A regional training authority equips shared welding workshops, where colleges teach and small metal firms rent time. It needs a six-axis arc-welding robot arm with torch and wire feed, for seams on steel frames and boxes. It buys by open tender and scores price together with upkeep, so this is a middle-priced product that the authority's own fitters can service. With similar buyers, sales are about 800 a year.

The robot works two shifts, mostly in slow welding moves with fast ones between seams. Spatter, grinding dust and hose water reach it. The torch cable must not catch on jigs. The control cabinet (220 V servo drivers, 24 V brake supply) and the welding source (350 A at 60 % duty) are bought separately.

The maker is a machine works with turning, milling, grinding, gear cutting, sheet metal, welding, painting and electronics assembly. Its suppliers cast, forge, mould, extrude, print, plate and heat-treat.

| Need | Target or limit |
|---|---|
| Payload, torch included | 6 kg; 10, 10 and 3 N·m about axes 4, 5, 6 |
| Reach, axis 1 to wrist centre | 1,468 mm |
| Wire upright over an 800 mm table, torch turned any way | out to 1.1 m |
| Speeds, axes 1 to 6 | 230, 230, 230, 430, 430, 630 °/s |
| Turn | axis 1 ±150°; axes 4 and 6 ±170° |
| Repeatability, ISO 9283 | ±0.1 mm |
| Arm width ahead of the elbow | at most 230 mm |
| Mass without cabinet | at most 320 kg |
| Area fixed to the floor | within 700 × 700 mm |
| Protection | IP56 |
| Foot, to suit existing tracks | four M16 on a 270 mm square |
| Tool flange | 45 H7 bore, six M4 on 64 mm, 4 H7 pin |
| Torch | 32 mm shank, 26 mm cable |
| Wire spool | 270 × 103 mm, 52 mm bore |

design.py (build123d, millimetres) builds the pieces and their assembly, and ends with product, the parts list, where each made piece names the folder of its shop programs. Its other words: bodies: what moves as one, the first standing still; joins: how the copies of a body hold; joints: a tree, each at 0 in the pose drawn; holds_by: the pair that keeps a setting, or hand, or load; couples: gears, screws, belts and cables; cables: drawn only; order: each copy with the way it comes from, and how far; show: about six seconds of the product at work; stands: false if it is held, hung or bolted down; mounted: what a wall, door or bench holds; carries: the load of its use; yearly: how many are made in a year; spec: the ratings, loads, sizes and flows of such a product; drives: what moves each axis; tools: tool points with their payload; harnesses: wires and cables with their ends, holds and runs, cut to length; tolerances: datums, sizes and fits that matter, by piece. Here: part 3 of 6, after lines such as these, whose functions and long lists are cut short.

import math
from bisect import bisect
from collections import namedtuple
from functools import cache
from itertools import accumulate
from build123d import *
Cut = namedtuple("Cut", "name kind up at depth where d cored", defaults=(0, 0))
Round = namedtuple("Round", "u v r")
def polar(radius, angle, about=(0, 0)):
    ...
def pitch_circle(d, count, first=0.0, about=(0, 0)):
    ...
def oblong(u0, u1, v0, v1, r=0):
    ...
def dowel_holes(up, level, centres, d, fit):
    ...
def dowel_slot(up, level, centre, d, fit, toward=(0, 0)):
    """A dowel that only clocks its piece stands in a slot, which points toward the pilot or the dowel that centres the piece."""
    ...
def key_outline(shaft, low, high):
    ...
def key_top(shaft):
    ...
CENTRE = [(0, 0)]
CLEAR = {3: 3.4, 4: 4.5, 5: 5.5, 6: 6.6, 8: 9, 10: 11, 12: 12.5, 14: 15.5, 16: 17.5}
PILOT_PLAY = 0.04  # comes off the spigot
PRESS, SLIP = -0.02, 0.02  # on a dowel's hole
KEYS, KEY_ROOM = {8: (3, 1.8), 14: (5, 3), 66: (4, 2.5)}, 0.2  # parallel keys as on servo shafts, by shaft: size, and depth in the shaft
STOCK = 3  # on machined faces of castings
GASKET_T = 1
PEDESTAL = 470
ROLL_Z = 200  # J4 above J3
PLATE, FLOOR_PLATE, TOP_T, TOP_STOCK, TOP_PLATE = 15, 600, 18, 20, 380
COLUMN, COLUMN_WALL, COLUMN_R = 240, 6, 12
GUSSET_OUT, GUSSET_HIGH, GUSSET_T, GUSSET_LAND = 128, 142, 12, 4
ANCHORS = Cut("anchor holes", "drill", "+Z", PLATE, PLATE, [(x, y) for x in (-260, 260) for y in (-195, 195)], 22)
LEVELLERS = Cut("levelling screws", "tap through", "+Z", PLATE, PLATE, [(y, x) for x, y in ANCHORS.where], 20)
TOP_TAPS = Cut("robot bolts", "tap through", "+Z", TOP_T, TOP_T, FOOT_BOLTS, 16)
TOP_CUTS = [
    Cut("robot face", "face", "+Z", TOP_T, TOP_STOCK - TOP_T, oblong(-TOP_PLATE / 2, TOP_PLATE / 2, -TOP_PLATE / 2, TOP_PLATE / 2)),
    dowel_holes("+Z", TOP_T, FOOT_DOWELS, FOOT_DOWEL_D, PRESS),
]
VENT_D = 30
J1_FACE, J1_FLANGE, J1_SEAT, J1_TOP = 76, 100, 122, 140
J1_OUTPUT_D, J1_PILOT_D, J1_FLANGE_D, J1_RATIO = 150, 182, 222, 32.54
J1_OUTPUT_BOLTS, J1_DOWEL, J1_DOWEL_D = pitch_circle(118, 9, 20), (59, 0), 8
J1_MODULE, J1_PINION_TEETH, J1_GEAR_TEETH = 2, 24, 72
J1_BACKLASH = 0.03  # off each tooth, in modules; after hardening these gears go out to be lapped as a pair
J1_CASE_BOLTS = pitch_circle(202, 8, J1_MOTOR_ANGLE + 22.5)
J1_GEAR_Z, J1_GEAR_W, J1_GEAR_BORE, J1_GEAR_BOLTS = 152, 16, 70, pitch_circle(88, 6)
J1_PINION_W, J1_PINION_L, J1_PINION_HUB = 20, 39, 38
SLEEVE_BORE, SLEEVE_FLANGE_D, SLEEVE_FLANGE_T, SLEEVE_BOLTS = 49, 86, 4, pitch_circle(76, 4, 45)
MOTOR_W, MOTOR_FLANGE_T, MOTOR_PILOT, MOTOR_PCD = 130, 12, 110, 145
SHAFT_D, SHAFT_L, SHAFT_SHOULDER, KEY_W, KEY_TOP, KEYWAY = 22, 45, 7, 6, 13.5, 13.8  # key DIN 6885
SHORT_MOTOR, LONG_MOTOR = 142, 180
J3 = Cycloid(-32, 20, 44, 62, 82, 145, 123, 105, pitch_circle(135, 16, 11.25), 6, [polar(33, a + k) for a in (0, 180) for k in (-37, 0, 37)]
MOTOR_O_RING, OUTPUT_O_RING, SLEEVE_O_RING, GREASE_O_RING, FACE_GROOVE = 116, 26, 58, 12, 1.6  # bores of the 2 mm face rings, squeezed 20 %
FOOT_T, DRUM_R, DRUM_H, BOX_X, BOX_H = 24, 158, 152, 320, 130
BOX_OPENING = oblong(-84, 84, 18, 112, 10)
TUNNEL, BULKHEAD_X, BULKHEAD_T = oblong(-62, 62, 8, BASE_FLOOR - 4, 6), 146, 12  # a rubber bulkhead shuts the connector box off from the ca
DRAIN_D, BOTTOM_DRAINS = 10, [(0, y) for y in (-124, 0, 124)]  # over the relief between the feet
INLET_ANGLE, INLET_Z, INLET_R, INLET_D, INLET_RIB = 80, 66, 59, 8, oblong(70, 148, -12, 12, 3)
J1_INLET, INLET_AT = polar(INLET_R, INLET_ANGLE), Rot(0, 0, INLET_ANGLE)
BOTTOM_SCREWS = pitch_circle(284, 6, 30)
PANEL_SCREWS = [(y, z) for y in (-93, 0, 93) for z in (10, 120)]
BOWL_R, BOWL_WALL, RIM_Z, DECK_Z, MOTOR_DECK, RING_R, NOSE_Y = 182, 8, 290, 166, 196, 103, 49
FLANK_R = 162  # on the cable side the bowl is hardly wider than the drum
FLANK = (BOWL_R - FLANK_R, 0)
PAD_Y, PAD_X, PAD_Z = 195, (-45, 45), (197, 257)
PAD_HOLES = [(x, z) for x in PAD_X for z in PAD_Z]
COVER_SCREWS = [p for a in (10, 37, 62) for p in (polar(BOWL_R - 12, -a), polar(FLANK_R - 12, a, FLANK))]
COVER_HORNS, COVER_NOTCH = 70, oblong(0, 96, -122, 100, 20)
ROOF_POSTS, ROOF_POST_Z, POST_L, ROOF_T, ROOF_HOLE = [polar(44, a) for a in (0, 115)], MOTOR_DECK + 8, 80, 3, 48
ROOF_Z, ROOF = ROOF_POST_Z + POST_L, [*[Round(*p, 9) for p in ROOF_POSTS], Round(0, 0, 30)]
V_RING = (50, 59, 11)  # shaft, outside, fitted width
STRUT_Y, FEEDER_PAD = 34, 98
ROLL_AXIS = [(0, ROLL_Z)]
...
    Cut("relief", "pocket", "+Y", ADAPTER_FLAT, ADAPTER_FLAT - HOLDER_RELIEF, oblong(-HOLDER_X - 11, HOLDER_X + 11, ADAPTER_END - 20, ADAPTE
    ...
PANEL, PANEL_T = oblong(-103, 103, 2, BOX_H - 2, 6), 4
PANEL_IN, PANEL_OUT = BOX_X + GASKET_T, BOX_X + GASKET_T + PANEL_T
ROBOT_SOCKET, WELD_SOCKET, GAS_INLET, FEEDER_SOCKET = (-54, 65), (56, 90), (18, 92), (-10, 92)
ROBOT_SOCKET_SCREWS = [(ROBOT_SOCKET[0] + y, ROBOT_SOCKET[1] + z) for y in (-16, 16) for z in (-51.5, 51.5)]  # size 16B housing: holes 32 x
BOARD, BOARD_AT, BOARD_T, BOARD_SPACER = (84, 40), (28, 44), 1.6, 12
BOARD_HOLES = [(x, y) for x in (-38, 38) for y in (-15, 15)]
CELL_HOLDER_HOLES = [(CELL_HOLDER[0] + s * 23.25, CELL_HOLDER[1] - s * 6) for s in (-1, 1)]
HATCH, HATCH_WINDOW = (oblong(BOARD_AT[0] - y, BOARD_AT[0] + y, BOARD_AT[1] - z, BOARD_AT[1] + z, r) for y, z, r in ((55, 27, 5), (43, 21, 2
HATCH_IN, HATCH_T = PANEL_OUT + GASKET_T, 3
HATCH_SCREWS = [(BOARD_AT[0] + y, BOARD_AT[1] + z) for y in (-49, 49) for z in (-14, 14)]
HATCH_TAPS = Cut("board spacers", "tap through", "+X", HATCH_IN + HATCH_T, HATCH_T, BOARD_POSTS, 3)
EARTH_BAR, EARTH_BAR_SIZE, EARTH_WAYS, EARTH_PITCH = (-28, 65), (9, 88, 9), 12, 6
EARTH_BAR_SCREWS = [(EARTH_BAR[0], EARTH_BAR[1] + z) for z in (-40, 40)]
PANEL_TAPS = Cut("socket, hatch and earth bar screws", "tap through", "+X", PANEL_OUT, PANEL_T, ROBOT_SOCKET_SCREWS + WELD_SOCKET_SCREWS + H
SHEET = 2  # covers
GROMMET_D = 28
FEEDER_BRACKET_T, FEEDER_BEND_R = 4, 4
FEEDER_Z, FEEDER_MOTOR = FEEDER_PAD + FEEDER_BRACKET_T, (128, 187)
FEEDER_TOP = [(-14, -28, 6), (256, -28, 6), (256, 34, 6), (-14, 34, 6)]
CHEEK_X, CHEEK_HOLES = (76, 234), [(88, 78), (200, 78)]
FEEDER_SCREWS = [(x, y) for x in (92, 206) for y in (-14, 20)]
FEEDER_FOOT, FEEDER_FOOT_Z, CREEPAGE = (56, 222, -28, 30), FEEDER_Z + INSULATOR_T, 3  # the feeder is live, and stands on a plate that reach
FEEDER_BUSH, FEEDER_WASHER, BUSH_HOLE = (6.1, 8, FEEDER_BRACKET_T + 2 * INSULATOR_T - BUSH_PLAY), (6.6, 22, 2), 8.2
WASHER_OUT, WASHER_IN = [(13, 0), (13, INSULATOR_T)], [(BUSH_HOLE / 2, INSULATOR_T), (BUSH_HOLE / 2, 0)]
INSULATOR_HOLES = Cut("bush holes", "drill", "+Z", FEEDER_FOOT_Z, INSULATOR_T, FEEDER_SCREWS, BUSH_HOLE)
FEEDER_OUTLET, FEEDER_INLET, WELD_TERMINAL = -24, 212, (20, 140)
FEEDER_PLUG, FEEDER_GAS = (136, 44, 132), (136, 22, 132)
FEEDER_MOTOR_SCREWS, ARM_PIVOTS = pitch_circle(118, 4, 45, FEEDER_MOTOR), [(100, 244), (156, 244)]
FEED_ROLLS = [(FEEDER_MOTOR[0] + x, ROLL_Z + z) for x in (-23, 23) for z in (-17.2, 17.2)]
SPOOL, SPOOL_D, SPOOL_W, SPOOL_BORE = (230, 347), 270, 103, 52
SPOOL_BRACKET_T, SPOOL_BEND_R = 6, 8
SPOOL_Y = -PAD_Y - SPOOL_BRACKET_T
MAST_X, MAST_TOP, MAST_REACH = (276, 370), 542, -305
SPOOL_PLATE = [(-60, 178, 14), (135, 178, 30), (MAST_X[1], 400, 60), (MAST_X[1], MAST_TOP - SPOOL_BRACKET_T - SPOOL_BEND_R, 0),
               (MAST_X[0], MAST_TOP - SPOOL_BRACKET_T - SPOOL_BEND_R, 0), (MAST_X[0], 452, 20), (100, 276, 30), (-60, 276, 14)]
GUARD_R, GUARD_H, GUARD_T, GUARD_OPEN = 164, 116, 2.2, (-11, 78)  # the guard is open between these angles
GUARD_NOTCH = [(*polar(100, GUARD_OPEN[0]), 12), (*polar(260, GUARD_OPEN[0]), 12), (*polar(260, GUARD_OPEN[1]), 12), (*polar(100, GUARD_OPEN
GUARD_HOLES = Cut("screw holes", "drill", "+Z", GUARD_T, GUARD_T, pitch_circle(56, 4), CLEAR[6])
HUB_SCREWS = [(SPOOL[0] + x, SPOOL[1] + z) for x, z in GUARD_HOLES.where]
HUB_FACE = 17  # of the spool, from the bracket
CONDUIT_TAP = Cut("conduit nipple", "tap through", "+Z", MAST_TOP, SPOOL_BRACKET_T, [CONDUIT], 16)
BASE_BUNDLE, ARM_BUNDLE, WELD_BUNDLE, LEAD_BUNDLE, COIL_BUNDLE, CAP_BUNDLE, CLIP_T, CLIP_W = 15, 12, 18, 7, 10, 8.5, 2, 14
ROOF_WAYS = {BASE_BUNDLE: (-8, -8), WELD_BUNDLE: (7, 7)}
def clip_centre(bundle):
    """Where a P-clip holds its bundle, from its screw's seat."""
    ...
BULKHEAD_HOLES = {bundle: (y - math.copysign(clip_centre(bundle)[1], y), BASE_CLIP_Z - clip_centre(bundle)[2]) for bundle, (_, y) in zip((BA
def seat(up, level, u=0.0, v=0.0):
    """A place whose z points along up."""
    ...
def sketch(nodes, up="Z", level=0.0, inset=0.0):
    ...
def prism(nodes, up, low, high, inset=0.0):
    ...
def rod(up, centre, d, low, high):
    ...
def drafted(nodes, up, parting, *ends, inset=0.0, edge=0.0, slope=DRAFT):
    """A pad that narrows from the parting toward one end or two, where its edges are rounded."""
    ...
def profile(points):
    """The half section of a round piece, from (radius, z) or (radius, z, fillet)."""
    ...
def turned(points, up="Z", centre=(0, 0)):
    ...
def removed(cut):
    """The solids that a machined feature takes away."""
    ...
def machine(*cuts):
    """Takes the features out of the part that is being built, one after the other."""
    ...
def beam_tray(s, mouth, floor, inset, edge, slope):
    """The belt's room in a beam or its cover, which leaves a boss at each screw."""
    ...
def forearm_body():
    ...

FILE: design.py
@cache
def forearm_rooms():
    with BuildPart() as fork:
        extrude(sketch(FORK, "Z", -90), 225, dir=(0, 0, 1))
        extrude(sketch(oblong(-57, 57, -90, CHANNEL_Z, 18), "X", 100), 246, dir=(1, 0, 0))
        add(rod("X", (0, 0), 102, 340, ROOT_X - ROOT_WALL) & prism(oblong(-60, 60, -60, CHANNEL_Z), "X", 340, ROOT_X))
    with BuildPart() as bay:  # for the wrist motors
        extrude(sketch([(MOTOR_BAY_X, CHANNEL_Z + 5, 4), (ROOT_X - ROOT_WALL, CHANNEL_Z + 5, 1), (ROOT_X - ROOT_WALL, 95, 16), (MOTOR_BAY_X, 98, 6)], "Y", 1 - FORK_Y), 2 * FORK_Y - 2, dir=(0, 1, 0))
        add([drafted(oblong(x + 6 * s - 25, x + 6 * s + 25, WRIST_MOTOR_Z - 18, WRIST_MOTOR_Z + 18, 6), "Y", s * 50, s * 105) for s, x in ((1, J5_MOTOR_X), (-1, J6_MOTOR_X))])
    return [fork.part, bay.part]


def make_forearm():
    with BuildPart() as forearm:
        add(forearm_body())
        add(forearm_rooms(), mode=Mode.SUBTRACT)
        machine(*FOREARM_CUTS, DRIVER_WAYS, ROOT_SEATS)
        with Locations(*[Rot(a, 0, 0) for a in COLLAR_ANGLES]):
            add(removed(COLLAR_TAP), mode=Mode.SUBTRACT)
    return forearm.part


def j5_belt_cover_body():
    return drafted(BEAM, "Y", BEAM_Y + GASKET_T - STOCK, COVER_Y, edge=14, slope=0.1)


def j5_belt_cover_room():
    return beam_tray(1, BEAM_Y + GASKET_T - STOCK, COVER_Y - 4, 4.3, 10, 0.1)


@cache
def make_j5_belt_cover():
    with BuildPart() as cover:
        add(j5_belt_cover_body())
        add(j5_belt_cover_room(), mode=Mode.SUBTRACT)
        machine(*beam_cover_cuts(1))
    return cover.part


def make_j6_belt_cover():
    with BuildPart() as cover:
        add(make_j5_belt_cover())
        mirror(about=Plane.XZ, mode=Mode.REPLACE)
    return cover.part


@cache
def wrist_housing_body():
    side = EAR_Y + STOCK
    with BuildPart() as body:
        extrude(sketch(WRIST_PLAN, "Z", WRIST_FACE - 10), 10 + WRIST_TOP - WRIST_FACE, dir=(0, 0, 1))
        fillet(body.edges().group_by(Axis.Z)[-1], 9)
        extrude(sketch(EAR, "Y"), side + 1, both=True)
        add(drafted(oblong(-side, side, WRIST_FACE - STOCK - 1, 60, 3), "X", 0, -70, 70), mode=Mode.INTERSECT)
    return body.part


@cache
def wrist_housing_rooms():
    with BuildPart() as room:
        add([prism(oblong(s * 54 - 10, s * 54 + 10, -48, 48), "Z", WRIST_TOP - 0.4, WRIST_TOP + 20) for s in (-1, 1)])  # shoulders
        extrude(sketch(oblong(-35, EAR_INNER, WRIST_TOP - 0.8, 65, 4), "X"), 66, both=True)
        add(drafted(oblong(-RIB_X, RIB_X, -85, 55, 5), "Y", -40, TOWER_Y, edge=4), mode=Mode.SUBTRACT)  # tower round the upright shaft
        add(turned([(0, -150), (36, -150), (36, J6_ROOF - 3, 2), (J6_CORED / 2, J6_ROOF - 3), (J6_CORED / 2, WRIST_TOP + 5), (18, WRIST_TOP + 22), (0, WRIST_TOP + 22)]))
    return [room.part]


def make_wrist_housing():
    with BuildPart() as wrist:
        add(wrist_housing_body())
        add(wrist_housing_rooms(), mode=Mode.SUBTRACT)
        machine(*WRIST_CUTS)
    return wrist.part


# ================================================================ plate and sheet pieces
def holes(up, centres, d, low, high):
    add([rod(up, p, d, low, high) for p in centres], mode=Mode.SUBTRACT)


def make_floor_plate():
    with BuildPart() as plate:
        with BuildSketch():
            RectangleRounded(FLOOR_PLATE, FLOOR_PLATE, 20)
            Circle(VENT_D / 2, mode=Mode.SUBTRACT)
        extrude(amount=PLATE)
        machine(ANCHORS, LEVELLERS)
    return plate.part


def make_column():
    with BuildPart() as column:
        with BuildSketch():
            RectangleRounded(COLUMN, COLUMN, COLUMN_R)
            RectangleRounded(COLUMN - 2 * COLUMN_WALL, COLUMN - 2 * COLUMN_WALL, COLUMN_R - COLUMN_WALL, mode=Mode.SUBTRACT)
        extrude(amount=PEDESTAL - PLATE - TOP_T)
    return column.part


def make_gusset():
    with BuildPart() as gusset:
        with BuildSketch():
            Polygon((0, 0), (GUSSET_OUT, 0), (GUSSET_OUT, GUSSET_LAND), (GUSSET_LAND, GUSSET_HIGH), (0, GUSSET_HIGH), align=None)
        extrude(amount=GUSSET_T / 2, both=True)
    return gusset.part


def make_top_plate():
    with BuildPart() as plate:
        with BuildSketch():
            RectangleRounded(TOP_PLATE, TOP_PLATE, 4)
        extrude(amount=TOP_T)
        machine(*TOP_CUTS, TOP_TAPS)
    return plate.part


def make_bottom_cover():
    with BuildPart() as cover:
        with BuildSketch():
            Circle(149)
            with Locations(*BOTTOM_SCREWS):
                Circle(CLEAR[5] / 2, mode=Mode.SUBTRACT)
            with Locations(*BOTTOM_DRAINS):
                Circle(DRAIN_D / 2, mode=Mode.SUBTRACT)
        extrude(amount=SHEET)
    return cover.part


def make_connector_plate():
    y, z = ROBOT_SOCKET
    with BuildPart() as plate:
        extrude(sketch(PANEL, "X", PANEL_IN), PANEL_T, dir=(1, 0, 0))
        extrude(sketch(oblong(y - 17.5, y + 17.5, z - 43, z + 43, 2), "X", PANEL_IN), PANEL_T, dir=(1, 0, 0), mode=Mode.SUBTRACT)
        extrude(sketch(HATCH_WINDOW, "X", PANEL_IN), PANEL_T, dir=(1, 0, 0), mode=Mode.SUBTRACT)
        holes("X", PANEL_SCREWS, CLEAR[5], PANEL_IN, PANEL_OUT)
        holes("X", [GAS_INLET, FEEDER_SOCKET], CLEAR[12], PANEL_IN, PANEL_OUT)
        holes("X", [WELD_SOCKET], 25, PANEL_IN, PANEL_OUT)
        machine(PANEL_TAPS)
    return plate.part


def make_connector_gasket():
    with BuildPart() as gasket:
        extrude(sketch(PANEL, "X", BOX_X), GASKET_T, dir=(1, 0, 0))
        extrude(sketch(BOX_OPENING, "X", BOX_X), GASKET_T, dir=(1, 0, 0), mode=Mode.SUBTRACT)
        holes("X", PANEL_SCREWS, CLEAR[5], BOX_X, PANEL_IN)
    return gasket.part


def make_battery_hatch():
    with BuildPart() as hatch:
        extrude(sketch(HATCH, "X", HATCH_IN), HATCH_T, dir=(1, 0, 0))
        holes("X", HATCH_SCREWS, CLEAR[4], HATCH_IN, HATCH_IN + HATCH_T)
        machine(HATCH_TAPS)
    return hatch.part


def make_hatch_gasket():
    with BuildPart() as gasket:
        extrude(sketch(HATCH, "X", PANEL_OUT), GASKET_T, dir=(1, 0, 0))
        extrude(sketch(HATCH_WINDOW, "X", PANEL_OUT), GASKET_T, dir=(1, 0, 0), mode=Mode.SUBTRACT)
        holes("X", HATCH_SCREWS, CLEAR[4], PANEL_OUT, HATCH_IN)
    return gasket.part


def make_mouth_seal():  # slit by hand to go round the harness
    (_, side, _), (y, _, r) = MOUTH_SLOT[2], MOUTH_SLOT[1]
    with BuildPart() as seal:
        extrude(sketch([(BAY_Y, -side, 0), Round(y, 0, r), (BAY_Y, side, 0)], "X", 0, -MOUTH_SQUEEZE), MOUTH_SEAL_T, dir=(1, 0, 0))
        holes("X", [MOUTH_HOLE], ARM_BUNDLE, 0, MOUTH_SEAL_T)
    return seal.part


def make_cable_bulkhead():  # slit by hand to go round the harnesses, and bedded with them in silicone
    with BuildPart() as seal:
        extrude(sketch(TUNNEL, "X", BULKHEAD_X, -MOUTH_SQUEEZE), BULKHEAD_T, dir=(1, 0, 0))
        for bundle, centre in BULKHEAD_HOLES.items():
            holes("X", [centre], bundle, BULKHEAD_X, BULKHEAD_X + BULKHEAD_T)
    return seal.part


def make_battery_board():
    with BuildPart() as board:
        with BuildSketch():
            Rectangle(*BOARD)
            with Locations(*BOARD_HOLES):
                Circle(1.6, mode=Mode.SUBTRACT)
            with Locations(*CELL_HOLDER_HOLES):
                Circle(1.3, mode=Mode.SUBTRACT)
        extrude(amount=BOARD_T)
    return board.part

def make_turret_cover():
    with BuildPart() as cover:
        with BuildSketch() as plan:
            Circle(BOWL_R - 1)
            split(bisect_by=Plane.XZ)
            with Locations(FLANK):
                Circle(FLANK_R - 1)
            split(bisect_by=Plane.YZ.offset(COVER_HORNS))
            add(sketch(COVER_NOTCH), mode=Mode.SUBTRACT)
            fillet(plan.vertices().group_by(Axis.X)[0], 6)
            with Locations(*COVER_SCREWS):
                Circle(CLEAR[5] / 2, mode=Mode.SUBTRACT)
        extrude(amount=SHEET)
    return cover.part


def make_guide_roof():
    with BuildPart() as roof:
        extrude(sketch(ROOF), ROOF_T, dir=(0, 0, 1))
        holes("Z", CENTRE, ROOF_HOLE, 0, ROOF_T)
        holes("Z", ROOF_POSTS, CLEAR[6], 0, ROOF_T)
    return roof.part


def make_cap_gasket():
    with BuildPart() as gasket:
        extrude(sketch([Round(*CAP, CAP_D / 2)], "Y", CAP_Y), GASKET_T, dir=(0, 1, 0))
        holes("Y", [CAP], CAP_WAY, -40, 0)
        holes("Y", CAP_SCREWS, CLEAR[4], -40, 0)
    return gasket.part


def make_cable_cap():
    with BuildPart() as cap:
        extrude(sketch([Round(*CAP, CAP_D / 2)], "Y", CAP_Y), SHEET, dir=(0, -1, 0))
        holes("Y", [CAP], GROMMET_D, -40, 0)
        holes("Y", CAP_SCREWS, CLEAR[4], -40, 0)
    return cap.part


def make_beam_gasket():
    with BuildPart() as gasket:
        extrude(sketch(BEAM, "Y", 0, 0.3), GASKET_T, dir=(0, 1, 0))
        extrude(sketch(BEAM, "Y", 0, 6), GASKET_T, dir=(0, 1, 0), mode=Mode.SUBTRACT)
        add([rod("Y", p, 11, 0, GASKET_T) for p in BEAM_SCREWS])
        holes("Y", BEAM_SCREWS, CLEAR[4], 0, GASKET_T)
    return gasket.part


def j4_plate_sketch():
    with BuildSketch() as plan:
        add(sketch(J4_PLATE))
        Circle(J4_MOTOR_PILOT / 2 + 0.1, mode=Mode.SUBTRACT)
        with Locations(*[(y - J4_MOTOR_Y, z - ROLL_Z) for y, z in J4_PLATE_SCREWS]):
            SlotCenterToCenter(BELT_ADJUST, CLEAR[5], mode=Mode.SUBTRACT)
    return plan.sketch


def make_j4_motor_plate():
    with BuildPart() as plate:
        extrude(j4_plate_sketch(), J4_PLATE_TAPS.depth)
        machine(J4_PLATE_TAPS)
    return plate.part


def make_j4_motor_gasket():
    with BuildPart() as gasket:
        extrude(j4_plate_sketch(), J4_GASKET_T)
        holes("Z", J4_MOTOR_BOLTS, CLEAR[5], 0, J4_GASKET_T)
    return gasket.part


def make_wrist_motor_plate():
    with BuildPart() as plate:
        with BuildSketch():
            add(sketch(WRIST_PLATE))
            Circle(WRIST_MOTOR_PILOT / 2 + 0.1, mode=Mode.SUBTRACT)
            with Locations(*WRIST_MOTOR_BOLTS):
                Circle(CLEAR[4] / 2, mode=Mode.SUBTRACT)
            with Locations(*WRIST_PLATE_SCREWS):
                SlotCenterToCenter(BELT_ADJUST, CLEAR[4], mode=Mode.SUBTRACT)
        extrude(amount=MOTOR_PLATE_T)
    return plate.part


def make_pinion_washer():
    with BuildPart() as washer:
        with BuildSketch():
            Circle(16)
            Circle(CLEAR[6] / 2, mode=Mode.SUBTRACT)
        extrude(amount=MOTOR_PLATE_T)
    return washer.part


def make_bearing_retainer():
    with BuildPart() as retainer:
        extrude(sketch(WRIST_PLAN, inset=1), RETAINER_T, dir=(0, 0, 1))
        holes("Z", CENTRE, RETAINER_BORE, 0, RETAINER_T)
        extrude(sketch(J6_ZERO), RETAINER_T, dir=(0, 0, 1), mode=Mode.SUBTRACT)
        holes("Z", RETAINER_SCREWS, CLEAR[4], 0, RETAINER_T)
    return retainer.part


def make_tower_cap():
    with BuildPart() as cap:
        extrude(sketch(TOWER_CAP), TOWER_CAP_T, dir=(0, 0, 1))
        holes("Z", TOWER_SCREWS, CLEAR[3], 0, TOWER_CAP_T)
    return cap.part


def make_torch_clamp_ring():
    with BuildPart() as ring:
        with BuildSketch():
            Circle(RING_OUT[0][0])
            split(bisect_by=Plane.XZ.offset(-ADAPTER_FLAT), keep=Keep.BOTTOM)
            Circle(CLAMP_RING_BORE / 2, mode=Mode.SUBTRACT)
            with Locations(*TOOL_BOLTS):
                Circle(CLEAR[4] / 2, mode=Mode.SUBTRACT)
        extrude(amount=CLAMP_RING_T)
    return ring.part


def make_feeder_insulator():
    with BuildPart() as plate:
        x0, x1, y0, y1 = FEEDER_FOOT
        extrude(sketch(oblong(x0 - CREEPAGE, x1 + CREEPAGE, y0 - CREEPAGE, y1 + CREEPAGE), "Z", FEEDER_Z), INSULATOR_T, dir=(0, 0, 1))
        machine(INSULATOR_HOLES)
    return plate.part


def bend(x0, x1, y, z, r, t, start):
    """A quarter bend along x about the line y, z, from the angle start."""
    return Pos(0, y, z) * Rot(start, 0, 0) * Solid.revolve(sketch(oblong(x0, x1, r, r + t)), 90, Axis.X)


def make_feeder_bracket():
    t, r, (x0, x1) = FEEDER_BRACKET_T, FEEDER_BEND_R, CHEEK_X
    top = FEEDER_PAD - r
    with BuildPart() as bracket:
        extrude(sketch(FEEDER_TOP, "Z", FEEDER_PAD), t, dir=(0, 0, 1))
        add(bend(x0, x1, J3.motor + r, top, r, t, 90))
        extrude(sketch([(x0, -52, 5), (100, -52, 5), (130, 58, 100), (x1, 64, 4), (x1, top, 0), (x0, top, 0)], "Y", J3.motor), t, dir=(0, -1, 0))
        holes("Z", BRACKET_SCREWS, CLEAR[6], FEEDER_PAD, FEEDER_Z)
        holes("Z", FEEDER_SCREWS, BUSH_HOLE, FEEDER_PAD, FEEDER_Z)
        holes("Y", [CHEEK_SCREW, *CHEEK_HOLES], CLEAR[6], J3.motor - t, J3.motor)
    return bracket.part


def make_spool_bracket():
    t, r, (x0, x1) = SPOOL_BRACKET_T, SPOOL_BEND_R, MAST_X
    with BuildPart() as bracket:
        extrude(sketch(SPOOL_PLATE, "Y", SPOOL_Y), t, dir=(0, 1, 0))
        add(bend(x0, x1, SPOOL_Y - r, MAST_TOP - t - r, r, t, 0))
        extrude(sketch([(x0, MAST_REACH, 30), (x1, MAST_REACH, 8), (x1, SPOOL_Y - r, 0), (x0, SPOOL_Y - r, 0)], "Z", MAST_TOP), t, dir=(0, 0, -1))
        holes("Y", PAD_HOLES, CLEAR[8], SPOOL_Y, -PAD_Y)
        holes("Y", HUB_SCREWS, CLEAR[6], SPOOL_Y, -PAD_Y)
        machine(CONDUIT_TAP)
    return bracket.part


def guard_cup(wall):
    return turned([(0, wall), (GUARD_R - 7 - wall, wall, 12 - wall), (GUARD_R - wall, GUARD_H), (0, GUARD_H)])


def make_spool_guard():
    with BuildPart() as guard:
        add(guard_cup(0))
        add(guard_cup(GUARD_T), mode=Mode.SUBTRACT)
        extrude(sketch(GUARD_NOTCH), GUARD_H, dir=(0, 0, 1), mode=Mode.SUBTRACT)
        machine(GUARD_HOLES)
    return guard.part


# ================================================================ turned and milled pieces
def involute(angle):
    return math.tan(angle) - angle


def half_tooth(module, teeth, radius, backlash):
    """Half the angle that a 20 degree tooth spans at that radius."""
    pitch_r, pressure = module * teeth / 2, math.radians(20)
    at = math.acos(min(pitch_r * math.cos(pressure) / radius, 1))
    return (math.pi * module / 2 - backlash) / (2 * pitch_r) + involute(pressure) - involute(at)


def gear_sketch(module, teeth, z, backlash):
    """A spur gear with a tooth on +x."""
    root, tip = module * (teeth / 2 - 1.25), module * (teeth / 2 + 1)
    foot = max(root, module * teeth / 2 * math.cos(math.radians(20)))
    flank = [(r, math.degrees(half_tooth(module, teeth, r, backlash * module))) for r in (foot, (foot + tip) / 2, tip)]
    edges = []
    for k in range(teeth):
        rise, fall = ([(*polar(r, 360 * k / teeth + s * a), z) for r, a in flank] for s in (-1, 1))
        before, after, following = ((*polar(root, 360 * (k + n) / teeth + s * flank[0][1]), z) for n, s in ((0, -1), (0, 1), (1, -1)))
        edges += [Edge.make_three_point_arc(*rise), Edge.make_line(rise[2], fall[2]), Edge.make_three_point_arc(*fall), Edge.make_line(after, following)]
        if foot > root:
            edges += [Edge.make_line(before, rise[0]), Edge.make_line(fall[0], after)]
    return Face(Wire(edges))


def make_cable_sleeve():
    with BuildPart() as sleeve:
        revolve(profile(SLEEVE_OUT + SLEEVE_IN), Axis.Z)
        machine(*SLEEVE_CUTS)
    return sleeve.part


def make_cable_guide():
    with BuildPart() as guide:
        revolve(profile(GUIDE_OUT + GUIDE_IN), Axis.Z)
    return guide.part


def make_j1_centre_gear():
    with BuildPart() as gear:
        extrude(gear_sketch(J1_MODULE, J1_GEAR_TEETH, 0, J1_BACKLASH), J1_GEAR_W, dir=(0, 0, 1))
        revolve(profile([(0, 0), *J1_GEAR_IN[::-1], (0, J1_GEAR_W)]), Axis.Z, mode=Mode.SUBTRACT)
        machine(*J1_GEAR_CUTS)
    return gear.part


def make_j1_pinion():
    with BuildPart() as pinion:
        extrude(gear_sketch(J1_MODULE, J1_PINION_TEETH, 0, J1_BACKLASH), J1_PINION_W, dir=(0, 0, 1))
        extrude(sketch([Round(0, 0, J1_PINION_HUB / 2)]), J1_PINION_L, dir=(0, 0, 1))
        revolve(profile([(0, 0), *J1_PINION_IN[::-1], (0, J1_PINION_L)]), Axis.Z, mode=Mode.SUBTRACT)
        extrude(sketch(oblong(0, KEYWAY, -KEY_W / 2, KEY_W / 2)), J1_PINION_L, dir=(0, 0, 1), mode=Mode.SUBTRACT)
    return pinion.part


def make_roll_tube():
    with BuildPart() as tube:
        revolve(profile(TUBE_OUT + TUBE_IN), Axis.Z)
        machine(*TUBE_CUTS)
    return tube.part


def make_bore_liner():
    with BuildPart() as liner:
        revolve(profile(LINER_OUT + LINER_IN), Axis.Z)
        machine(LINER_HOLE)
    return liner.part


def tip_radius(size):
    return round(size.teeth * BELT_PITCH / math.tau - PITCH_LINE, 2)


def pulley_outside(size):
    r = tip_radius(size)
    return [(size.hub / 2 - 0.5, -PULLEY_FLANGE - PULLEY_HUB), (size.hub / 2, 0.5 - PULLEY_FLANGE - PULLEY_HUB), (size.hub / 2, -PULLEY_FLANGE), (r + 2, -PULLEY_FLANGE), (r + 2, 0), (r, 0), (r, TEETH_W)]


def pulley_bore(size):
    r, end = size.bore / 2 + 0.01, -PULLEY_FLANGE - PULLEY_HUB
    top = TEETH_W - CUP_DEPTH * bool(size.cup)
    cup = [(size.cup / 2, TEETH_W), (size.cup / 2, top)] if size.cup else []
    return [*cup, (r + 0.3, top), (r, top - 0.3), (r, end + 0.3), (r + 0.3, end)]


def keyway(shaft, low, high):
    half = KEYS[shaft][0] / 2
    return prism(oblong(0, key_top(shaft) + KEY_ROOM, -half, half), "Z", low, high)


def pulley_screw(size):
    return Cut("set screw", "tap through", "+X", size.hub / 2, (size.hub - size.bore) / 2, [(0, SET_SCREW_Z)], SET_SCREW_M)


def pulley(size):
    r = tip_radius(size)
    groove = prism([Round(r - GROOVE_DEPTH + GROOVE_R, 0, GROOVE_R), (r + 1, -GROOVE_R, 0), (r + 1, GROOVE_R, 0)], "Z", 0, TEETH_W)
    with BuildPart() as wheel:
        revolve(profile(pulley_outside(size) + pulley_bore(size)), Axis.Z)
        with PolarLocations(0, size.teeth):
            add(groove, mode=Mode.SUBTRACT)
        add(keyway(size.bore, -PULLEY_FLANGE - PULLEY_HUB, TEETH_W), mode=Mode.SUBTRACT)
        machine(pulley_screw(size))
    return wheel.part


def make_j4_motor_pulley():
    return pulley(J4_DRIVER)


def make_j4_reducer_pulley():
    return pulley(J4_DRIVEN)


def make_wrist_motor_pulley():
    return pulley(WRIST_DRIVER)


def make_wrist_input_pulley():
    return pulley(WRIST_DRIVEN)


def make_j6_input_pulley():
    return pulley(J6_DRIVEN)


def make_bearing_spacer():
    with BuildPart() as spacer:
        revolve(profile(SPACER_OUT + SPACER_IN), Axis.Z)
    return spacer.part


def make_inner_spacer():
    with BuildPart() as spacer:
        revolve(profile(INNER_SPACER_OUT + INNER_SPACER_IN), Axis.Z)
    return spacer.part


def make_cone_washer():
    with BuildPart() as washer:
        revolve(profile(CONE_WASHER_OUT + CONE_WASHER_IN), Axis.Z)
    return washer.part


def make_j5_clamp_disc():
    with BuildPart() as disc:
        revolve(profile([(0, 0), *CLAMP_DISC_OUT, (0, CLAMP_DISC_T)]), Axis.Z)
        machine(CLAMP_DISC_HOLES)
    return disc.part


def make_trunnion():
    with BuildPart() as trunnion:
        revolve(profile(TRUNNION_OUT + TRUNNION_IN), Axis.Z)
        machine(*TRUNNION_CUTS)
    return trunnion.part


def make_j6_input_shaft():
    with BuildPart() as shaft:
        revolve(profile([(0, INPUT_OUT[0][1]), *INPUT_OUT, (0, INPUT_END)]), Axis.Z)
        machine(*INPUT_CUTS)
    return shaft.part


def make_pinion_cartridge():
    with BuildPart() as cartridge:
        revolve(profile([(0, CARTRIDGE_END), *CARTRIDGE_OUT, (0, CARTRIDGE_TOP)]), Axis.Z)
        machine(*CARTRIDGE_CUTS)
    return cartridge.part


def make_j6_pinion_shaft():
    low, high = PINION_TEETH_Z
    with BuildPart() as shaft:
        extrude(gear_sketch(J6_MODULE, J6_PINION_TEETH, low, J6_BACKLASH), high - low, dir=(0, 0, 1))
        revolve(profile([(0, high), *PINION_OUT[2:], (0, PINION_OUT[-1][1])]), Axis.Z)
        machine(*PINION_CUTS)
    return shaft.part


def make_j6_output_gear():
    low, high = GEAR_TEETH_Z
    with BuildPart() as gear:
        extrude(gear_sketch(J6_MODULE, J6_GEAR_TEETH, low, J6_BACKLASH), high - low, dir=(0, 0, 1))
        holes("Z", CENTRE, J6_BORE, low, high)
        revolve(profile([p for p in GEAR_OUT if p[0] < J6_MODULE * J6_GEAR_TEETH / 2] + GEAR_IN), Axis.Z)
        machine(*J6_GEAR_CUTS)
    return gear.part


def make_tool_flange():
    with BuildPart() as flange:
        revolve(profile(FLANGE_OUT + FLANGE_IN), Axis.Z)
        machine(*FLANGE_CUTS)
    return flange.part


def make_insulating_disc():
    with BuildPart() as disc:
        revolve(profile(DISC_OUT + DISC_IN), Axis.Z)
        machine(*DISC_CUTS)
    return disc.part


def make_insulating_ring():
    with BuildPart() as ring:
        revolve(profile(RING_OUT + RING_IN), Axis.Z)
        machine(RING_HOLES)
    return ring.part


def make_insulating_washer():
    with BuildPart() as washer:
        revolve(profile(WASHER_OUT + WASHER_IN), Axis.Z)
    return washer.part


def make_torch_adapter():
    with BuildPart() as adapter:
        revolve(profile(ADAPTER_OUT + ADAPTER_IN), Axis.Z)
        machine(*ADAPTER_CUTS)
    return adapter.part


def make_torch_holder():
    with BuildPart() as holder:
        extrude(sketch(oblong(HOLDER_BACK, CLAMP_Y, CLAMP_Z[0], HOLDER_TOP), "X"), HOLDER_X, both=True)
        machine(*HOLDER_CUTS)
    return holder.part


# ================================================================ bought parts
HEADS = {3: (5.5, 2.5), 4: (7, 3), 5: (8.5, 4), 6: (10, 5), 8: (13, 6), 10: (16, 8), 14: (21, 12), 16: (24, 14)}  # head, key
BUTTONS = {4: (7.6, 2.2, 2.5), 5: (9.5, 2.75, 3), 8: (14, 4.4, 5)}  # head, height, key


def hexagon(across, z):
    return sketch([(*polar(across / math.sqrt(3), 60 * k), 0) for k in range(6)], "Z", z)


@cache
def make_screw(standard, d, length):
    tip = min(0.12 * d, 0.6)
    shank = [(0, -length), (d / 2 - tip, -length), (d / 2, tip - length), (d / 2, 0)]
    with BuildPart() as screw:
        if standard == "ISO4017":
            revolve(profile([*shank, (0, 0)]), Axis.Z)
            extrude(hexagon(1.5 * d, 0), 0.625 * d, dir=(0, 0, 1))
            return screw.part
        if standard == "ISO4762":
            (head, key), top = HEADS[d], d
            crown = [(head / 2, 0), (head / 2, 0.9 * d), (0.45 * head, d)]
        elif standard == "ISO7380":
            head, top, key = BUTTONS[d]
            crown = [(head / 2, 0), (head / 2, 0.15 * top), (0.43 * head, 0.55 * top), (0.23 * head, top)]
        else:
            crown, top, key = [], 0, d / 2
        revolve(profile([*shank, *crown, (0, top)]), Axis.Z)
        extrude(hexagon(key, top), 0.5 * (top or d), dir=(0, 0, -1), mode=Mode.SUBTRACT)
    return screw.part


@cache
def make_thin_nut(d):
    with BuildPart() as nut:
        extrude(hexagon(1.5 * d, 0), d / 2, dir=(0, 0, 1))
        holes("Z", CENTRE, d, 0, d / 2)
    return nut.part


@cache
def make_ring(bore, outside, width):
    with BuildPart() as ring:
        revolve(profile(oblong(bore / 2, outside / 2, 0, width)), Axis.Z)
    return ring.part


@cache
def make_dowel(d, length):
    with BuildPart() as dowel:
        extrude(sketch([Round(0, 0, d / 2)]), length, dir=(0, 0, 1))
        chamfer(dowel.edges().filter_by(GeomType.CIRCLE), d / 10)
    return dowel.part


def make_key(shaft, length, low=0):
    """A key as it lies in its shaft, on +x."""
    with BuildPart() as key:
        extrude(sketch(key_outline(shaft, low, low + length), "X", key_top(shaft)), KEYS[shaft][0], dir=(-1, 0, 0))
    return key.part


@cache
def make_drain_plug():
    with BuildPart() as plug:
        add(make_screw("ISO4026", 6, DRAIN_PLUG_L))
        holes("Z", CENTRE, 2, -DRAIN_PLUG_L, 0)
    return plug.part


def make_sealing_cap(size):
    r, width = size[0] / 2, size[1]
    with BuildPart() as cap:
        revolve(profile([(0, 0), (r, 0), (r, width), (r - 1.5, width), (r - 1.5, 1.5), (0, 1.5)]), Axis.Z)
    return cap.part


def make_inner_ring(size, share=0.32):
    bore, outside, width = size
    return make_ring(bore, bore + share * (outside - bore), width)


def make_outer_ring(size, share=0.32):
    bore, outside, width = size
    return make_ring(bore + share * (outside - bore) + 0.1, outside, width)


def make_flanged_ring(size, flange):
    with BuildPart() as ring:
        add(make_outer_ring(size))
        revolve(profile(oblong(size[1] / 2 - 1, flange[0] / 2, size[2] - flange[1], size[2])), Axis.Z)
    return ring.part


def make_floating_ring(size, inner):
    bore, outside, width = size
    room = 0 if inner else 0.05
    with BuildPart() as ring:
        add(make_inner_ring(size) if inner else make_outer_ring(size))
        revolve(profile(oblong(bore / 2 + 0.5, outside / 2 - 1 + room, 0.3 * width - room, 0.7 * width + room)), Axis.Z, mode=Mode.ADD if inner else Mode.SUBTRACT)
    return ring.part


def make_lip_seal(size):
    shaft, outside, width = size[0] / 2, size[1] / 2, size[2]
    with BuildPart() as seal:
        revolve(profile([(shaft + 0.8, 0), (outside, 0), (outside, width), (outside - 1.5, width), (outside - 1.5, 1.5), (shaft + 2.2, 1.5), (shaft + 2.2, width - 1),
                         (shaft + 0.6, width - 1), (shaft, width - 2), (shaft, width - 3)]), Axis.Z)
    return seal.part


@cache
def make_o_ring(bore):
    with BuildPart() as ring:
        Torus(bore / 2 + 1, 1)
    return ring.part


def o_ring_bore(pilot):
    return pilot - 4


def o_ring_groove(pilot, z):
    return profile(oblong(pilot / 2 - 1.7, pilot, z - 1.35, z + 1.35))


def face_groove(bore, low):
    return profile(oblong(bore / 2 - 0.35, bore / 2 + 2.35, low, low + FACE_GROOVE))


def cut_corners(width, diagonal, r):
    """A motor's square section, with its corners cut back to that size across."""
    half, flat = width / 2, diagonal / math.sqrt(2) - width / 2
    quarter = [(half, flat), (flat, half)]
    return [(*polar(math.hypot(x, y), math.degrees(math.atan2(y, x)) + 90 * k), r) for k in range(4) for x, y in quarter]


def seam(section, z):
    """The groove where a motor's frame meets an end shield."""
    return prism(section, "Z", z - 0.4, z + 0.4, -1) - prism(section, "Z", z - 1, z + 1, 0.6)


def servo_sockets(length):
    """Mouth and way out of the power and the encoder socket of a 130 mm motor."""
    if length == LONG_MOTOR:
        return [((x, 78, 50 - length), (0, 0, 1)) for x in (-11, 13)]
    return [((15, 78, z - length), (1, 0, 0)) for z in (57, 34)]

def servo_130(length):
    back, section = 22 - length, cut_corners(MOTOR_W - 4, 128, 5)
    with BuildPart() as motor:
        extrude(sketch(cut_corners(MOTOR_W, 166, 4)), MOTOR_FLANGE_T, dir=(0, 0, -1))
        extrude(sketch([Round(0, 0, (MOTOR_PILOT - PILOT_PLAY) / 2)]), 5, dir=(0, 0, 1))
        extrude(sketch(section, "Z", back), -back - MOTOR_FLANGE_T, dir=(0, 0, 1))
        with PolarLocations(0, 4):  # cooling grooves
            add([prism(oblong(60, 66, y - 2, y + 2), "Z", back + 26, -MOTOR_FLANGE_T - 6) for y in (-15, -5, 5, 15)], mode=Mode.SUBTRACT)
        add([seam(section, z) for z in (back + 22, -MOTOR_FLANGE_T - 3)], mode=Mode.SUBTRACT)
        revolve(profile([(0, -length), (40, -length, 5), (42, back - 6), (52, back - 6, 2), (53, back), (0, back)]), Axis.Z)  # brake and encoder cap
        add([seat("-Z", back - 6, *p) * make_screw("ISO4762", 3, 4) for p in pitch_circle(93, 4, 45)])
        add([seat("-Z", back, *p) * make_screw("ISO4762", 5, 4) for p in pitch_circle(117, 4, 45)])  # tie screws
        box = oblong(-24, 24, 58, 90, 3) if length == LONG_MOTOR else oblong(-15, 15, 58, 90, 3)
        extrude(sketch(box, "Z", back + 1), 27 if length == LONG_MOTOR else 47, dir=(0, 0, 1))
        holes("Z", pitch_circle(MOTOR_PCD, 4, 45), CLEAR[8], -MOTOR_FLANGE_T, 0)
        holes("Z", CENTRE, 30.1, -60, 5)
        revolve(face_groove(MOTOR_O_RING, -FACE_GROOVE), Axis.Z, mode=Mode.SUBTRACT)
    return motor.part


def make_short_motor():
    return servo_130(SHORT_MOTOR)


def make_long_motor():
    return servo_130(LONG_MOTOR)


def make_keyed_rotor():
    with BuildPart() as rotor:
        revolve(profile([(0, -59.9), (15, -59.9), (15, SHAFT_SHOULDER), (10.99, SHAFT_SHOULDER), (10.99, SHAFT_L - 0.5), (10.5, SHAFT_L), (3, SHAFT_L), (3, SHAFT_L - 18), (0, SHAFT_L - 18)]), Axis.Z)
        extrude(sketch([Round(0, 14, KEY_W / 2 - 0.01), Round(0, 40, KEY_W / 2 - 0.01)], "X", 8), KEY_TOP - 8, dir=(1, 0, 0))
    return rotor.part


def make_small_rotor(d, length, key_length):
    with BuildPart() as rotor:
        revolve(profile([(0, -29.9), (d / 2, -29.9), (d / 2, length - 0.5), (d / 2 - 0.5, length), (0, length)]), Axis.Z)
        add(make_key(d, key_length, length - 1.5 - key_length))
    return rotor.part


J4_SOCKETS = [((x, -39.5, 20 - J4_MOTOR_L), (0, 0, 1)) for x in (-8, 10)]


def make_j4_motor():
    section = cut_corners(58, 60, 3)
    with BuildPart() as motor:
        extrude(sketch(cut_corners(60, 79, 2)), 7, dir=(0, 0, -1))
        extrude(sketch(section), J4_MOTOR_L, dir=(0, 0, -1))
        fillet(motor.edges().group_by(Axis.Z)[0], 2.5)
        add([seam(section, z) for z in (-12, 24 - J4_MOTOR_L)], mode=Mode.SUBTRACT)
        extrude(sketch([Round(0, 0, J4_MOTOR_PILOT / 2)]), 3, dir=(0, 0, 1))
        extrude(sketch(oblong(-18, 18, -49, -20, 2), "Z", 4 - J4_MOTOR_L), 16, dir=(0, 0, 1))
        holes("Z", J4_MOTOR_BOLTS, CLEAR[5], -7, 0)
        holes("Z", CENTRE, J4_DRIVER.bore + 0.1, -30, 3)
    return motor.part


J5_SOCKETS, J6_SOCKETS = ([((26, y, z), (0, 0, out)) for y in (7, -7)] for z, out in ((-20, -1), (-112, 1)))


def servo_40(length, head, sockets):
    with BuildPart() as motor:
        extrude(sketch(cut_corners(40, 53, 1)), max(head, 8), dir=(0, 0, -1))
        extrude(sketch(cut_corners(39, 46, 2)), length, dir=(0, 0, -1))
        extrude(sketch([Round(0, 0, WRIST_MOTOR_PILOT / 2)]), 2.5, dir=(0, 0, 1))
        extrude(sketch(oblong(15, 31, -14, 14, 1), "Z", sockets[0][0][2]), 11, dir=-Vector(sockets[0][1]))
        holes("Z", WRIST_MOTOR_BOLTS, 4, -8, 0)
        holes("Z", CENTRE, WRIST_DRIVER.bore + 0.1, -30, 2.5)
    return motor.part


def make_j5_motor():
    return servo_40(WRIST_MOTOR_L, 0, J5_SOCKETS)


def make_j6_motor():
    return servo_40(WRIST_MOTOR_L + J6_HEAD_L, J6_HEAD_L, J6_SOCKETS)


def make_j1_reducer_case():
    pilot, flange = (J1_PILOT_D - PILOT_PLAY) / 2, J1_FLANGE_D / 2
    with BuildPart() as case:
        revolve(profile([(70.05, 85), (pilot, 85), (pilot, J1_FLANGE), (flange, J1_FLANGE), (flange, J1_SEAT), (pilot, J1_SEAT), (pilot, J1_TOP - 1), (pilot - 1, J1_TOP), (70.05, J1_TOP)]), Axis.Z)
        revolve(o_ring_groove(J1_PILOT_D, J1_SEAT + 5), Axis.Z, mode=Mode.SUBTRACT)
        holes("Z", J1_CASE_BOLTS, CLEAR[10], J1_FLANGE, J1_SEAT)
    return case.part


def make_j1_reducer_output():
    pilot = (J1_OUTPUT_D - PILOT_PLAY) / 2
    with BuildPart() as output:
        revolve(profile([(27.55, J1_FACE), (pilot - 0.5, J1_FACE), (pilot, J1_FACE + 0.5), (pilot, 84.9), (70, 84.9), (70, J1_TOP), (40.05, J1_TOP), (40.05, 123.9), (33, 123.9), (33, 82), (27.55, 82)]), Axis.Z)
        holes("Z", J1_OUTPUT_BOLTS, 10, J1_FACE, J1_FACE + 20)
        holes("Z", SLEEVE_BOLTS, 4, J1_FACE, J1_FACE + 10)
        machine(dowel_holes("-Z", J1_FACE, [J1_DOWEL], J1_DOWEL_D, PRESS))
        revolve(face_groove(SLEEVE_O_RING, J1_FACE), Axis.Z, mode=Mode.SUBTRACT)
        holes("Z", [J1_INLET], INLET_D, J1_FACE, J1_FLANGE + INLET_D)
        add(INLET_AT * rod("X", (0, J1_FLANGE), INLET_D - 2, INLET_R, pilot), mode=Mode.SUBTRACT)
    return output.part


def make_j1_reducer_input():
    with BuildPart() as hub:
        revolve(profile([(30, 124), (40, 124), (40, J1_GEAR_Z - 10), (50, J1_GEAR_Z - 10), (50, J1_GEAR_Z), (34.99, J1_GEAR_Z), (34.99, 174), (35.005, 174), (35.005, 184.5), (34.5, 185), (30, 185)]), Axis.Z)
        holes("Z", J1_GEAR_BOLTS, 5, J1_GEAR_Z - 10, J1_GEAR_Z)
    return hub.part


def make_cycloid_case(size):
    pilot, flange, inside = (size.pilot_d - PILOT_PLAY) / 2, size.flange_d / 2, size.output_d / 2 - 4.95
    with BuildPart() as case:
        revolve(profile([(inside, size.back), (pilot - 1, size.back), (pilot, size.back + 1), (pilot, size.seat), (flange, size.seat), (flange, size.flange),
                         (pilot, size.flange), (pilot, size.face - 5), (inside, size.face - 5)]), Axis.Z)
        revolve(o_ring_groove(size.pilot_d, size.seat - 5), Axis.Z, mode=Mode.SUBTRACT)
        holes("Z", size.case_bolts, CLEAR[size.case_m], size.seat, size.flange)
    return case.part


def output_taps(size):
    return [(x, -z) for x, z in size.output_bolts]


def make_cycloid_output(size):
    pilot, inside = (size.output_d - PILOT_PLAY) / 2, size.output_d / 2 - 5
    with BuildPart() as output:
        revolve(profile([(9, size.back), (inside, size.back), (inside, size.face - 4.9), (pilot, size.face - 4.9), (pilot, size.face - 0.5), (pilot - 0.5, size.face), (9, size.face)]), Axis.Z)
        holes("Z", output_taps(size), size.output_m, size.face - 24, size.face)
        machine(dowel_holes("+Z", size.face, [(size.dowel[0], -size.dowel[1])], size.dowel_d, PRESS))
        revolve(face_groove(OUTPUT_O_RING, size.face - FACE_GROOVE), Axis.Z, mode=Mode.SUBTRACT)
    return output.part


def make_input_gear(size):
    start, end, shaft_end = size.motor + SHAFT_SHOULDER, size.face - 8, size.motor + SHAFT_L + 0.5
    with BuildPart() as gear:
        revolve(profile([(11, start), (18, start), (18, size.back - 1), (8, size.back - 1), (8, end), (3.3, end), (3.3, shaft_end), (11, shaft_end)]), Axis.Z)
        add(prism(oblong(0, KEYWAY, -KEY_W / 2, KEY_W / 2), "Z", start, shaft_end), mode=Mode.SUBTRACT)
    return gear.part


def make_j4_reducer_case():
    pilot, flange, cam = (J4_PILOT_D - PILOT_PLAY) / 2, J4_FLANGE_D / 2, J4_CAM_D / 2 + 0.05
    with BuildPart() as case:
        revolve(profile([(47.05, -156), (pilot - 1, -156), (pilot, -155), (pilot, J4_SEAT), (flange, J4_SEAT), (flange, J4_FLANGE), (48, J4_FLANGE), (48, -96), (33.05, -96),
                         (33.05, J4_CAM_BACK + 0.1), (cam, J4_CAM_BACK + 0.1), (cam, -129.9), (47.05, -129.9)]), Axis.Z)
        holes("Z", [(y, z - ROLL_Z) for y, z in J4_CASE_BOLTS], CLEAR[5], J4_SEAT, J4_FLANGE)
    return case.part


def make_j4_reducer_output():
    with BuildPart() as output:
        revolve(profile([(ROOT_PILOT / 2, J4_OUTPUT), (47, J4_OUTPUT), (47, -130), (J4_BORE / 2, -130), (J4_BORE / 2, J4_OUTPUT + 4), (ROOT_PILOT / 2, J4_OUTPUT + 4)]), Axis.Z)
        holes("Z", ROOT_BOLTS, 5, J4_OUTPUT, J4_OUTPUT + 10)
        machine(dowel_slot("-Z", J4_OUTPUT, ROOT_DOWEL, ROOT_DOWEL_D, SLIP))
    return output.part


def make_j4_wave_generator():
    with BuildPart() as shaft:
        revolve(profile(oblong(J4_BORE / 2, J4_DRIVEN.bore / 2, -129.5, J4_TEETH_X + TEETH_W)), Axis.Z)
        revolve(profile(oblong(J4_BORE / 2, J4_CAM_D / 2, -129.5, J4_CAM_BACK)), Axis.Z)
        add(make_key(J4_DRIVEN.bore, WRIST_KEY_L, J4_TEETH_X - PULLEY_FLANGE - PULLEY_HUB))
    return shaft.part


def make_j5_reducer_case():
    pilot, flange, back = (J5_PILOT_D - PILOT_PLAY) / 2, J5_FLANGE_D / 2, WEB_Y + J5_FLANGE_T
    with BuildPart() as case:
        revolve(profile([(24.05, 40), (pilot - 1, 40), (pilot, 41), (pilot, WEB_Y), (flange, WEB_Y), (flange, back), (4.05, back), (4.05, 56.1), (24.05, 56.1)]), Axis.Z)
        holes("Z", [(x, -z) for x, z in J5_CASE_BOLTS], CLEAR[4], WEB_Y, back)
    return case.part


def make_j5_reducer_output():
    with BuildPart() as output:
        revolve(profile(oblong(0, (J5_OUTPUT_D - PILOT_PLAY) / 2, J5_FACE, 56)), Axis.Z)
        holes("Z", J5_OUTPUT_BOLTS, 5, J5_FACE, J5_FACE + 10)
        machine(dowel_holes("-Z", J5_FACE, [J5_DOWEL], J5_DOWEL_D, SLIP))
    return output.part


def make_j5_wave_generator():
    with BuildPart() as shaft:
        revolve(profile(oblong(0, WRIST_DRIVEN.bore / 2, 56.5, INPUT_END)), Axis.Z)
        add(make_key(WRIST_DRIVEN.bore, WRIST_KEY_L, INPUT_END - 1 - WRIST_KEY_L))
    return shaft.part


def make_belt(driven, driver, span):
    wheels = [Round(0, 0, tip_radius(driven) + 0.02), Round(span, 0, tip_radius(driver) + 0.02)]
    with BuildPart() as belt:
        extrude(sketch(wheels, inset=-BELT_T), BELT_W, dir=(0, 0, 1))
        extrude(sketch(wheels), BELT_W, dir=(0, 0, 1), mode=Mode.SUBTRACT)
    return belt.part


def make_mitre_gear():
    """Apex at the origin, hub toward +z, a tooth on +x."""
    r, m, slant = MITRE_MODULE * MITRE_TEETH / 2, MITRE_MODULE, math.sqrt(0.5)
    flank = [((r + h * slant) / (r - h * slant), math.degrees(half_tooth(m, MITRE_TEETH / slant, r / slant + h, MITRE_BACKLASH * m)) / slant) for h in (-1.25 * m, -0.6 * m, 0, 0.5 * m, m)]
    rim = [polar(ratio, 360 * k / MITRE_TEETH + s * a) for k in range(MITRE_TEETH) for s in (-1, 1) for ratio, a in flank[::-s]]
    with BuildPart() as gear:
        loft([Face(Wire.make_polygon([(x * z, y * z, z) for x, y in rim])) for z in (8.5, r - m * slant)], ruled=True)
        revolve(profile([(0, 10), (8, 10), (10, r - m * slant), (11, 13), (11, 14), (9, 15), (9, MITRE_BACK), (0, MITRE_BACK)]), Axis.Z)
        holes("Z", CENTRE, MITRE_BORE + 0.02, 0, MITRE_BACK)
        add(Rot(0, 0, MITRE_CLOCK) * keyway(MITRE_BORE, 0, MITRE_BACK), mode=Mode.SUBTRACT)
        add(Rot(0, 0, MITRE_CLOCK) * rod("X", (0, -MITRE_SCREW_Z), SET_SCREW_M, 0, 10), mode=Mode.SUBTRACT)
    return gear.part


@cache
def make_p_clip(bundle):
    _, y, z = clip_centre(bundle)
    with BuildPart() as clip:
        extrude(sketch([Round(0, 0, CLIP_W / 2), (CLIP_W / 2, y, 0), (-CLIP_W / 2, y, 0)]), CLIP_T, dir=(0, 0, 1))
        extrude(sketch([Round(y, z, z - 0.2)], "X"), CLIP_W / 2, both=True)
        holes("X", [(y, z)], bundle, -CLIP_W, CLIP_W)
        holes("Z", CENTRE, CLEAR[6], 0, CLIP_T)
    return clip.part


@cache
def make_spacer(d, across, length, stud):
    with BuildPart() as spacer:
        extrude(hexagon(across, 0), length, dir=(0, 0, 1))
        extrude(sketch([Round(0, 0, d / 2)]), stud, dir=(0, 0, -1))
        holes("Z", CENTRE, d, length - 2 * d, length)
    return spacer.part


def make_cap_grommet():
    bore = CAP_BUNDLE / 2
    with BuildPart() as grommet:
        revolve(profile([(bore, -2), (15.5, -2), (15.5, 0), (GROMMET_D / 2, 0), (GROMMET_D / 2, SHEET), (18, SHEET), (17, SHEET + 4), (bore, SHEET + 4)]), Axis.Z)
    return grommet.part


def make_roof_grommet():
    r = ROOF_HOLE / 2
    with BuildPart() as grommet:
        revolve(profile([(0, -2), (r + 2, -2), (r + 2, 0), (r, 0), (r, ROOF_T), (r + 4, ROOF_T), (r + 3, ROOF_T + 5), (0, ROOF_T + 5)]), Axis.Z)
        for bundle, centre in ROOF_WAYS.items():
            holes("Z", [centre], bundle, -2, ROOF_T + 5)
    return grommet.part


def make_v_ring():  # its lip bears on z = 0
    shaft, outside, width = V_RING[0] / 2 - 0.6, V_RING[1] / 2, V_RING[2]
    with BuildPart() as seal:
        revolve(profile([(shaft, -width), (shaft + 2, -width), (outside, -4.5), (shaft + 2.5, -4.5), (outside, -0.6), (outside, 0.2), (outside - 1, 0.2), (shaft, -4.5)]), Axis.Z)
    return seal.part


def make_robot_socket():
    with BuildPart() as socket:
        extrude(sketch(oblong(-21.5, 21.5, -56.5, 56.5, 4)), 4, dir=(0, 0, 1))
        extrude(sketch(oblong(-21, 21, -46.5, 46.5, 4)), 29, dir=(0, 0, 1))
        extrude(sketch(oblong(-17, 17, -42, 42, 2)), 10, dir=(0, 0, -1))
        add([prism([Round(s * 18, 14, 6), Round(s * 42, 24, 5)], "X", x, x + 3) for s in (-1, 1) for x in (-24, 21)])  # locking levers
        holes("Z", [(y - ROBOT_SOCKET[0], z - ROBOT_SOCKET[1]) for y, z in ROBOT_SOCKET_SCREWS], CLEAR[4], 0, 4)
    return socket.part


def make_robot_plug():
    with BuildPart() as hood:
        extrude(sketch([(-46.5, 29, 0), (46.5, 29, 0), (38, 105, 10), (-38, 105, 10)], "X"), 21, both=True)
        extrude(hexagon(40, 105), 14, dir=(0, 0, 1))
        revolve(profile([(0, 119), (18, 119), (18, 140, 7), (0, 140)]), Axis.Z)
    return hood.part


def make_weld_socket():
    with BuildPart() as socket:
        extrude(sketch([Round(-20, 0, 6), Round(0, 0, 17), Round(20, 0, 6), Round(0, 0, 17)]), 4, dir=(0, 0, 1))
        revolve(profile([(0, -22), (12, -22), (12, 0), (15, 0), (14, 22), (6.5, 22), (6.5, 4), (0, 4)]), Axis.Z)
        holes("Z", pitch_circle(40, 2), CLEAR[4], 0, 4)
    return socket.part


def make_earth_bar():
    wide, long, high = EARTH_BAR_SIZE
    with BuildPart() as bar:
        extrude(sketch(oblong(-wide / 2, wide / 2, -long / 2, long / 2)), high, dir=(0, 0, 1))
        holes("Z", [(0, z - EARTH_BAR[1]) for _, z in EARTH_BAR_SCREWS], CLEAR[4], 0, high)
        holes("Z", [(0, EARTH_PITCH * (k - (EARTH_WAYS - 1) / 2)) for k in range(EARTH_WAYS)], 3, 1, high)
    return bar.part


def make_bulkhead(bore):
    with BuildPart() as fitting:
        revolve(profile([(0, -12), (6, -12), (6, 0), (6.5, 0), (6.5, 18), (0, 18)]), Axis.Z)
        extrude(hexagon(17, 0), 5, dir=(0, 0, 1))
        holes("Z", CENTRE, bore, 8, 18)
    return fitting.part


def make_feeder_frame():
    x, z = FEEDER_MOTOR
    with BuildPart() as frame:
        extrude(sketch(oblong(*FEEDER_FOOT, 5), "Z", FEEDER_FOOT_Z), 12, dir=(0, 0, 1))
        extrude(sketch([(70, 110, 0), (222, 110, 0), Round(x, z, 74)], "Y", -28), 19, dir=(0, 1, 0))
        add(turned([(0, -44), (72, -44, 5), (73, -28), (0, -28)], "Y", FEEDER_MOTOR))  # gear case
        add([prism(oblong(a, b, ROLL_Z - 16, ROLL_Z + 16, 3), "Y", -12, 16) for a, b in ((52, 84), (176, FEEDER_INLET))])  # outlet and inlet blocks
        add(rod("X", (-18, 146), 16, 200, 256))  # blanked rear port
        add(prism(oblong(FEEDER_PLUG[0], 180, 110, 146, 3), "Y", -10, 57))  # terminal box
        holes("Z", FEEDER_SCREWS, 6, FEEDER_FOOT_Z, FEEDER_FOOT_Z + 14)
        holes("X", ROLL_AXIS, 16, FEEDER_INLET - 12, FEEDER_INLET)
        holes("X", ROLL_AXIS, 16, 52, 64)
        holes("Y", FEEDER_MOTOR_SCREWS, 5, -44, -32)
        holes("Y", FEED_ROLLS + ARM_PIVOTS, 6, -21, -9)
        holes("X", ROLL_AXIS, 3, 50, FEEDER_INLET)
    return frame.part


def make_feeder_motor():
    x, z = FEEDER_MOTOR
    with BuildPart() as motor:
        add(turned([(0, -80), (54, -80, 6), (57, -70), (63, -70, 3), (63, -44), (0, -44)], "Y", FEEDER_MOTOR))
        add(drafted([(x, z - 38, 10), (x + 44, z, 10), (x, z + 38, 10), (x - 44, z, 10)], "Y", -79, -88, edge=2))  # brush carrier
        add([rod("Y", (x + u, z), d, -94, -86) for u, d in ((-29, 15), (0, 20), (29, 15))])
        add(drafted([Round(x - 13, z + 44, 5), Round(x + 13, z + 44, 5)], "Y", -78, -82, edge=1))  # oval pad
        add([turned([(0, -73), (3.5, -73), (3.5, -69), (2.5, -69), (2.5, -34), (0, -34)], "Y", p) for p in FEEDER_MOTOR_SCREWS])
    return motor.part


def make_feed_rolls():
    x = FEEDER_MOTOR[0]
    roll = [(0, -19), (3, -19), (3, -8), (6, -8), (6, -6), (17, -6), (17, -0.7), (16.3, 0), (17, 0.7), (17, 6), (8, 6), (8, 13, 2), (0, 13)]
    with BuildPart() as rolls:
        extrude(sketch(oblong(x - 33, x + 33, ROLL_Z - 27, ROLL_Z + 27, 8), "Y", -9), 2, dir=(0, 1, 0))
        add([turned(roll, "Y", p) for p in FEED_ROLLS])
    return rolls.part


def make_pressure_arms():
    with BuildPart() as arms:
        extrude(sketch(oblong(64, 190, 238, 250, 2), "Y", -9), 20, dir=(0, 1, 0))
        add([turned([(0, 250), (5, 250), (5, 256), (9, 258), (10, 282, 2), (0, 282)], "Z", (x, 0)) for x in (72, 182)])  # knobs
        add([rod("Y", p, 6, -19, 0) for p in ARM_PIVOTS])
    return arms.part


def make_power_block():
    x, z = WELD_TERMINAL
    with BuildPart() as block:
        add(turned([(0, FEEDER_OUTLET), (13, FEEDER_OUTLET), (13, 0), (10, 0), (10, 14), (17, 14), (17, 34), (11, 34), (11, 52), (8, 52), (8, 62), (0, 62)], "X", ROLL_AXIS[0]))
        add(prism(oblong(x - 5, x + 12, z - 10, ROLL_Z - 10, 2), "Y", -4, 4))
        add(rod("Y", WELD_TERMINAL, 24, -34, 20))
    return block.part


def make_gas_valve():
    x, z = WELD_TERMINAL
    with BuildPart() as valve:
        extrude(sketch(oblong(x - 20, x + 16, z + 13, ROLL_Z - 18, 4), "Y", -4), 26, dir=(0, -1, 0))
    return valve.part


def make_spool_spindle():
    with BuildPart() as spindle:
        revolve(profile([(0, GUARD_T), (38, GUARD_T), (38, 11), (12, 11), (12, 100), (0, 100)]), Axis.Z)
        holes("Z", GUARD_HOLES.where, 6, GUARD_T, 11)
    return spindle.part


def make_spool_hub():
    end = HUB_FACE + SPOOL_W
    with BuildPart() as hub:
        revolve(profile([(12.05, 11), (56, 11), (56, HUB_FACE), (25.8, HUB_FACE), (25.8, end - 2), (24, end - 2), (24, end + 12), (14, end + 12), (14, end), (0, end), (0, 100.1), (12.05, 100.1)]), Axis.Z)
        add(rod("Z", (44.5, 0), 9.5, HUB_FACE, HUB_FACE + 12))  # drive pin
    return hub.part


def make_hub_nut():
    with BuildPart() as nut:
        revolve(profile([(24, 0), (40, 0), (40, 3), (34, 5), (33, 14, 2), (24, 14)]), Axis.Z)
        holes("Z", pitch_circle(76, 8), 14, 5, 14)
    return nut.part
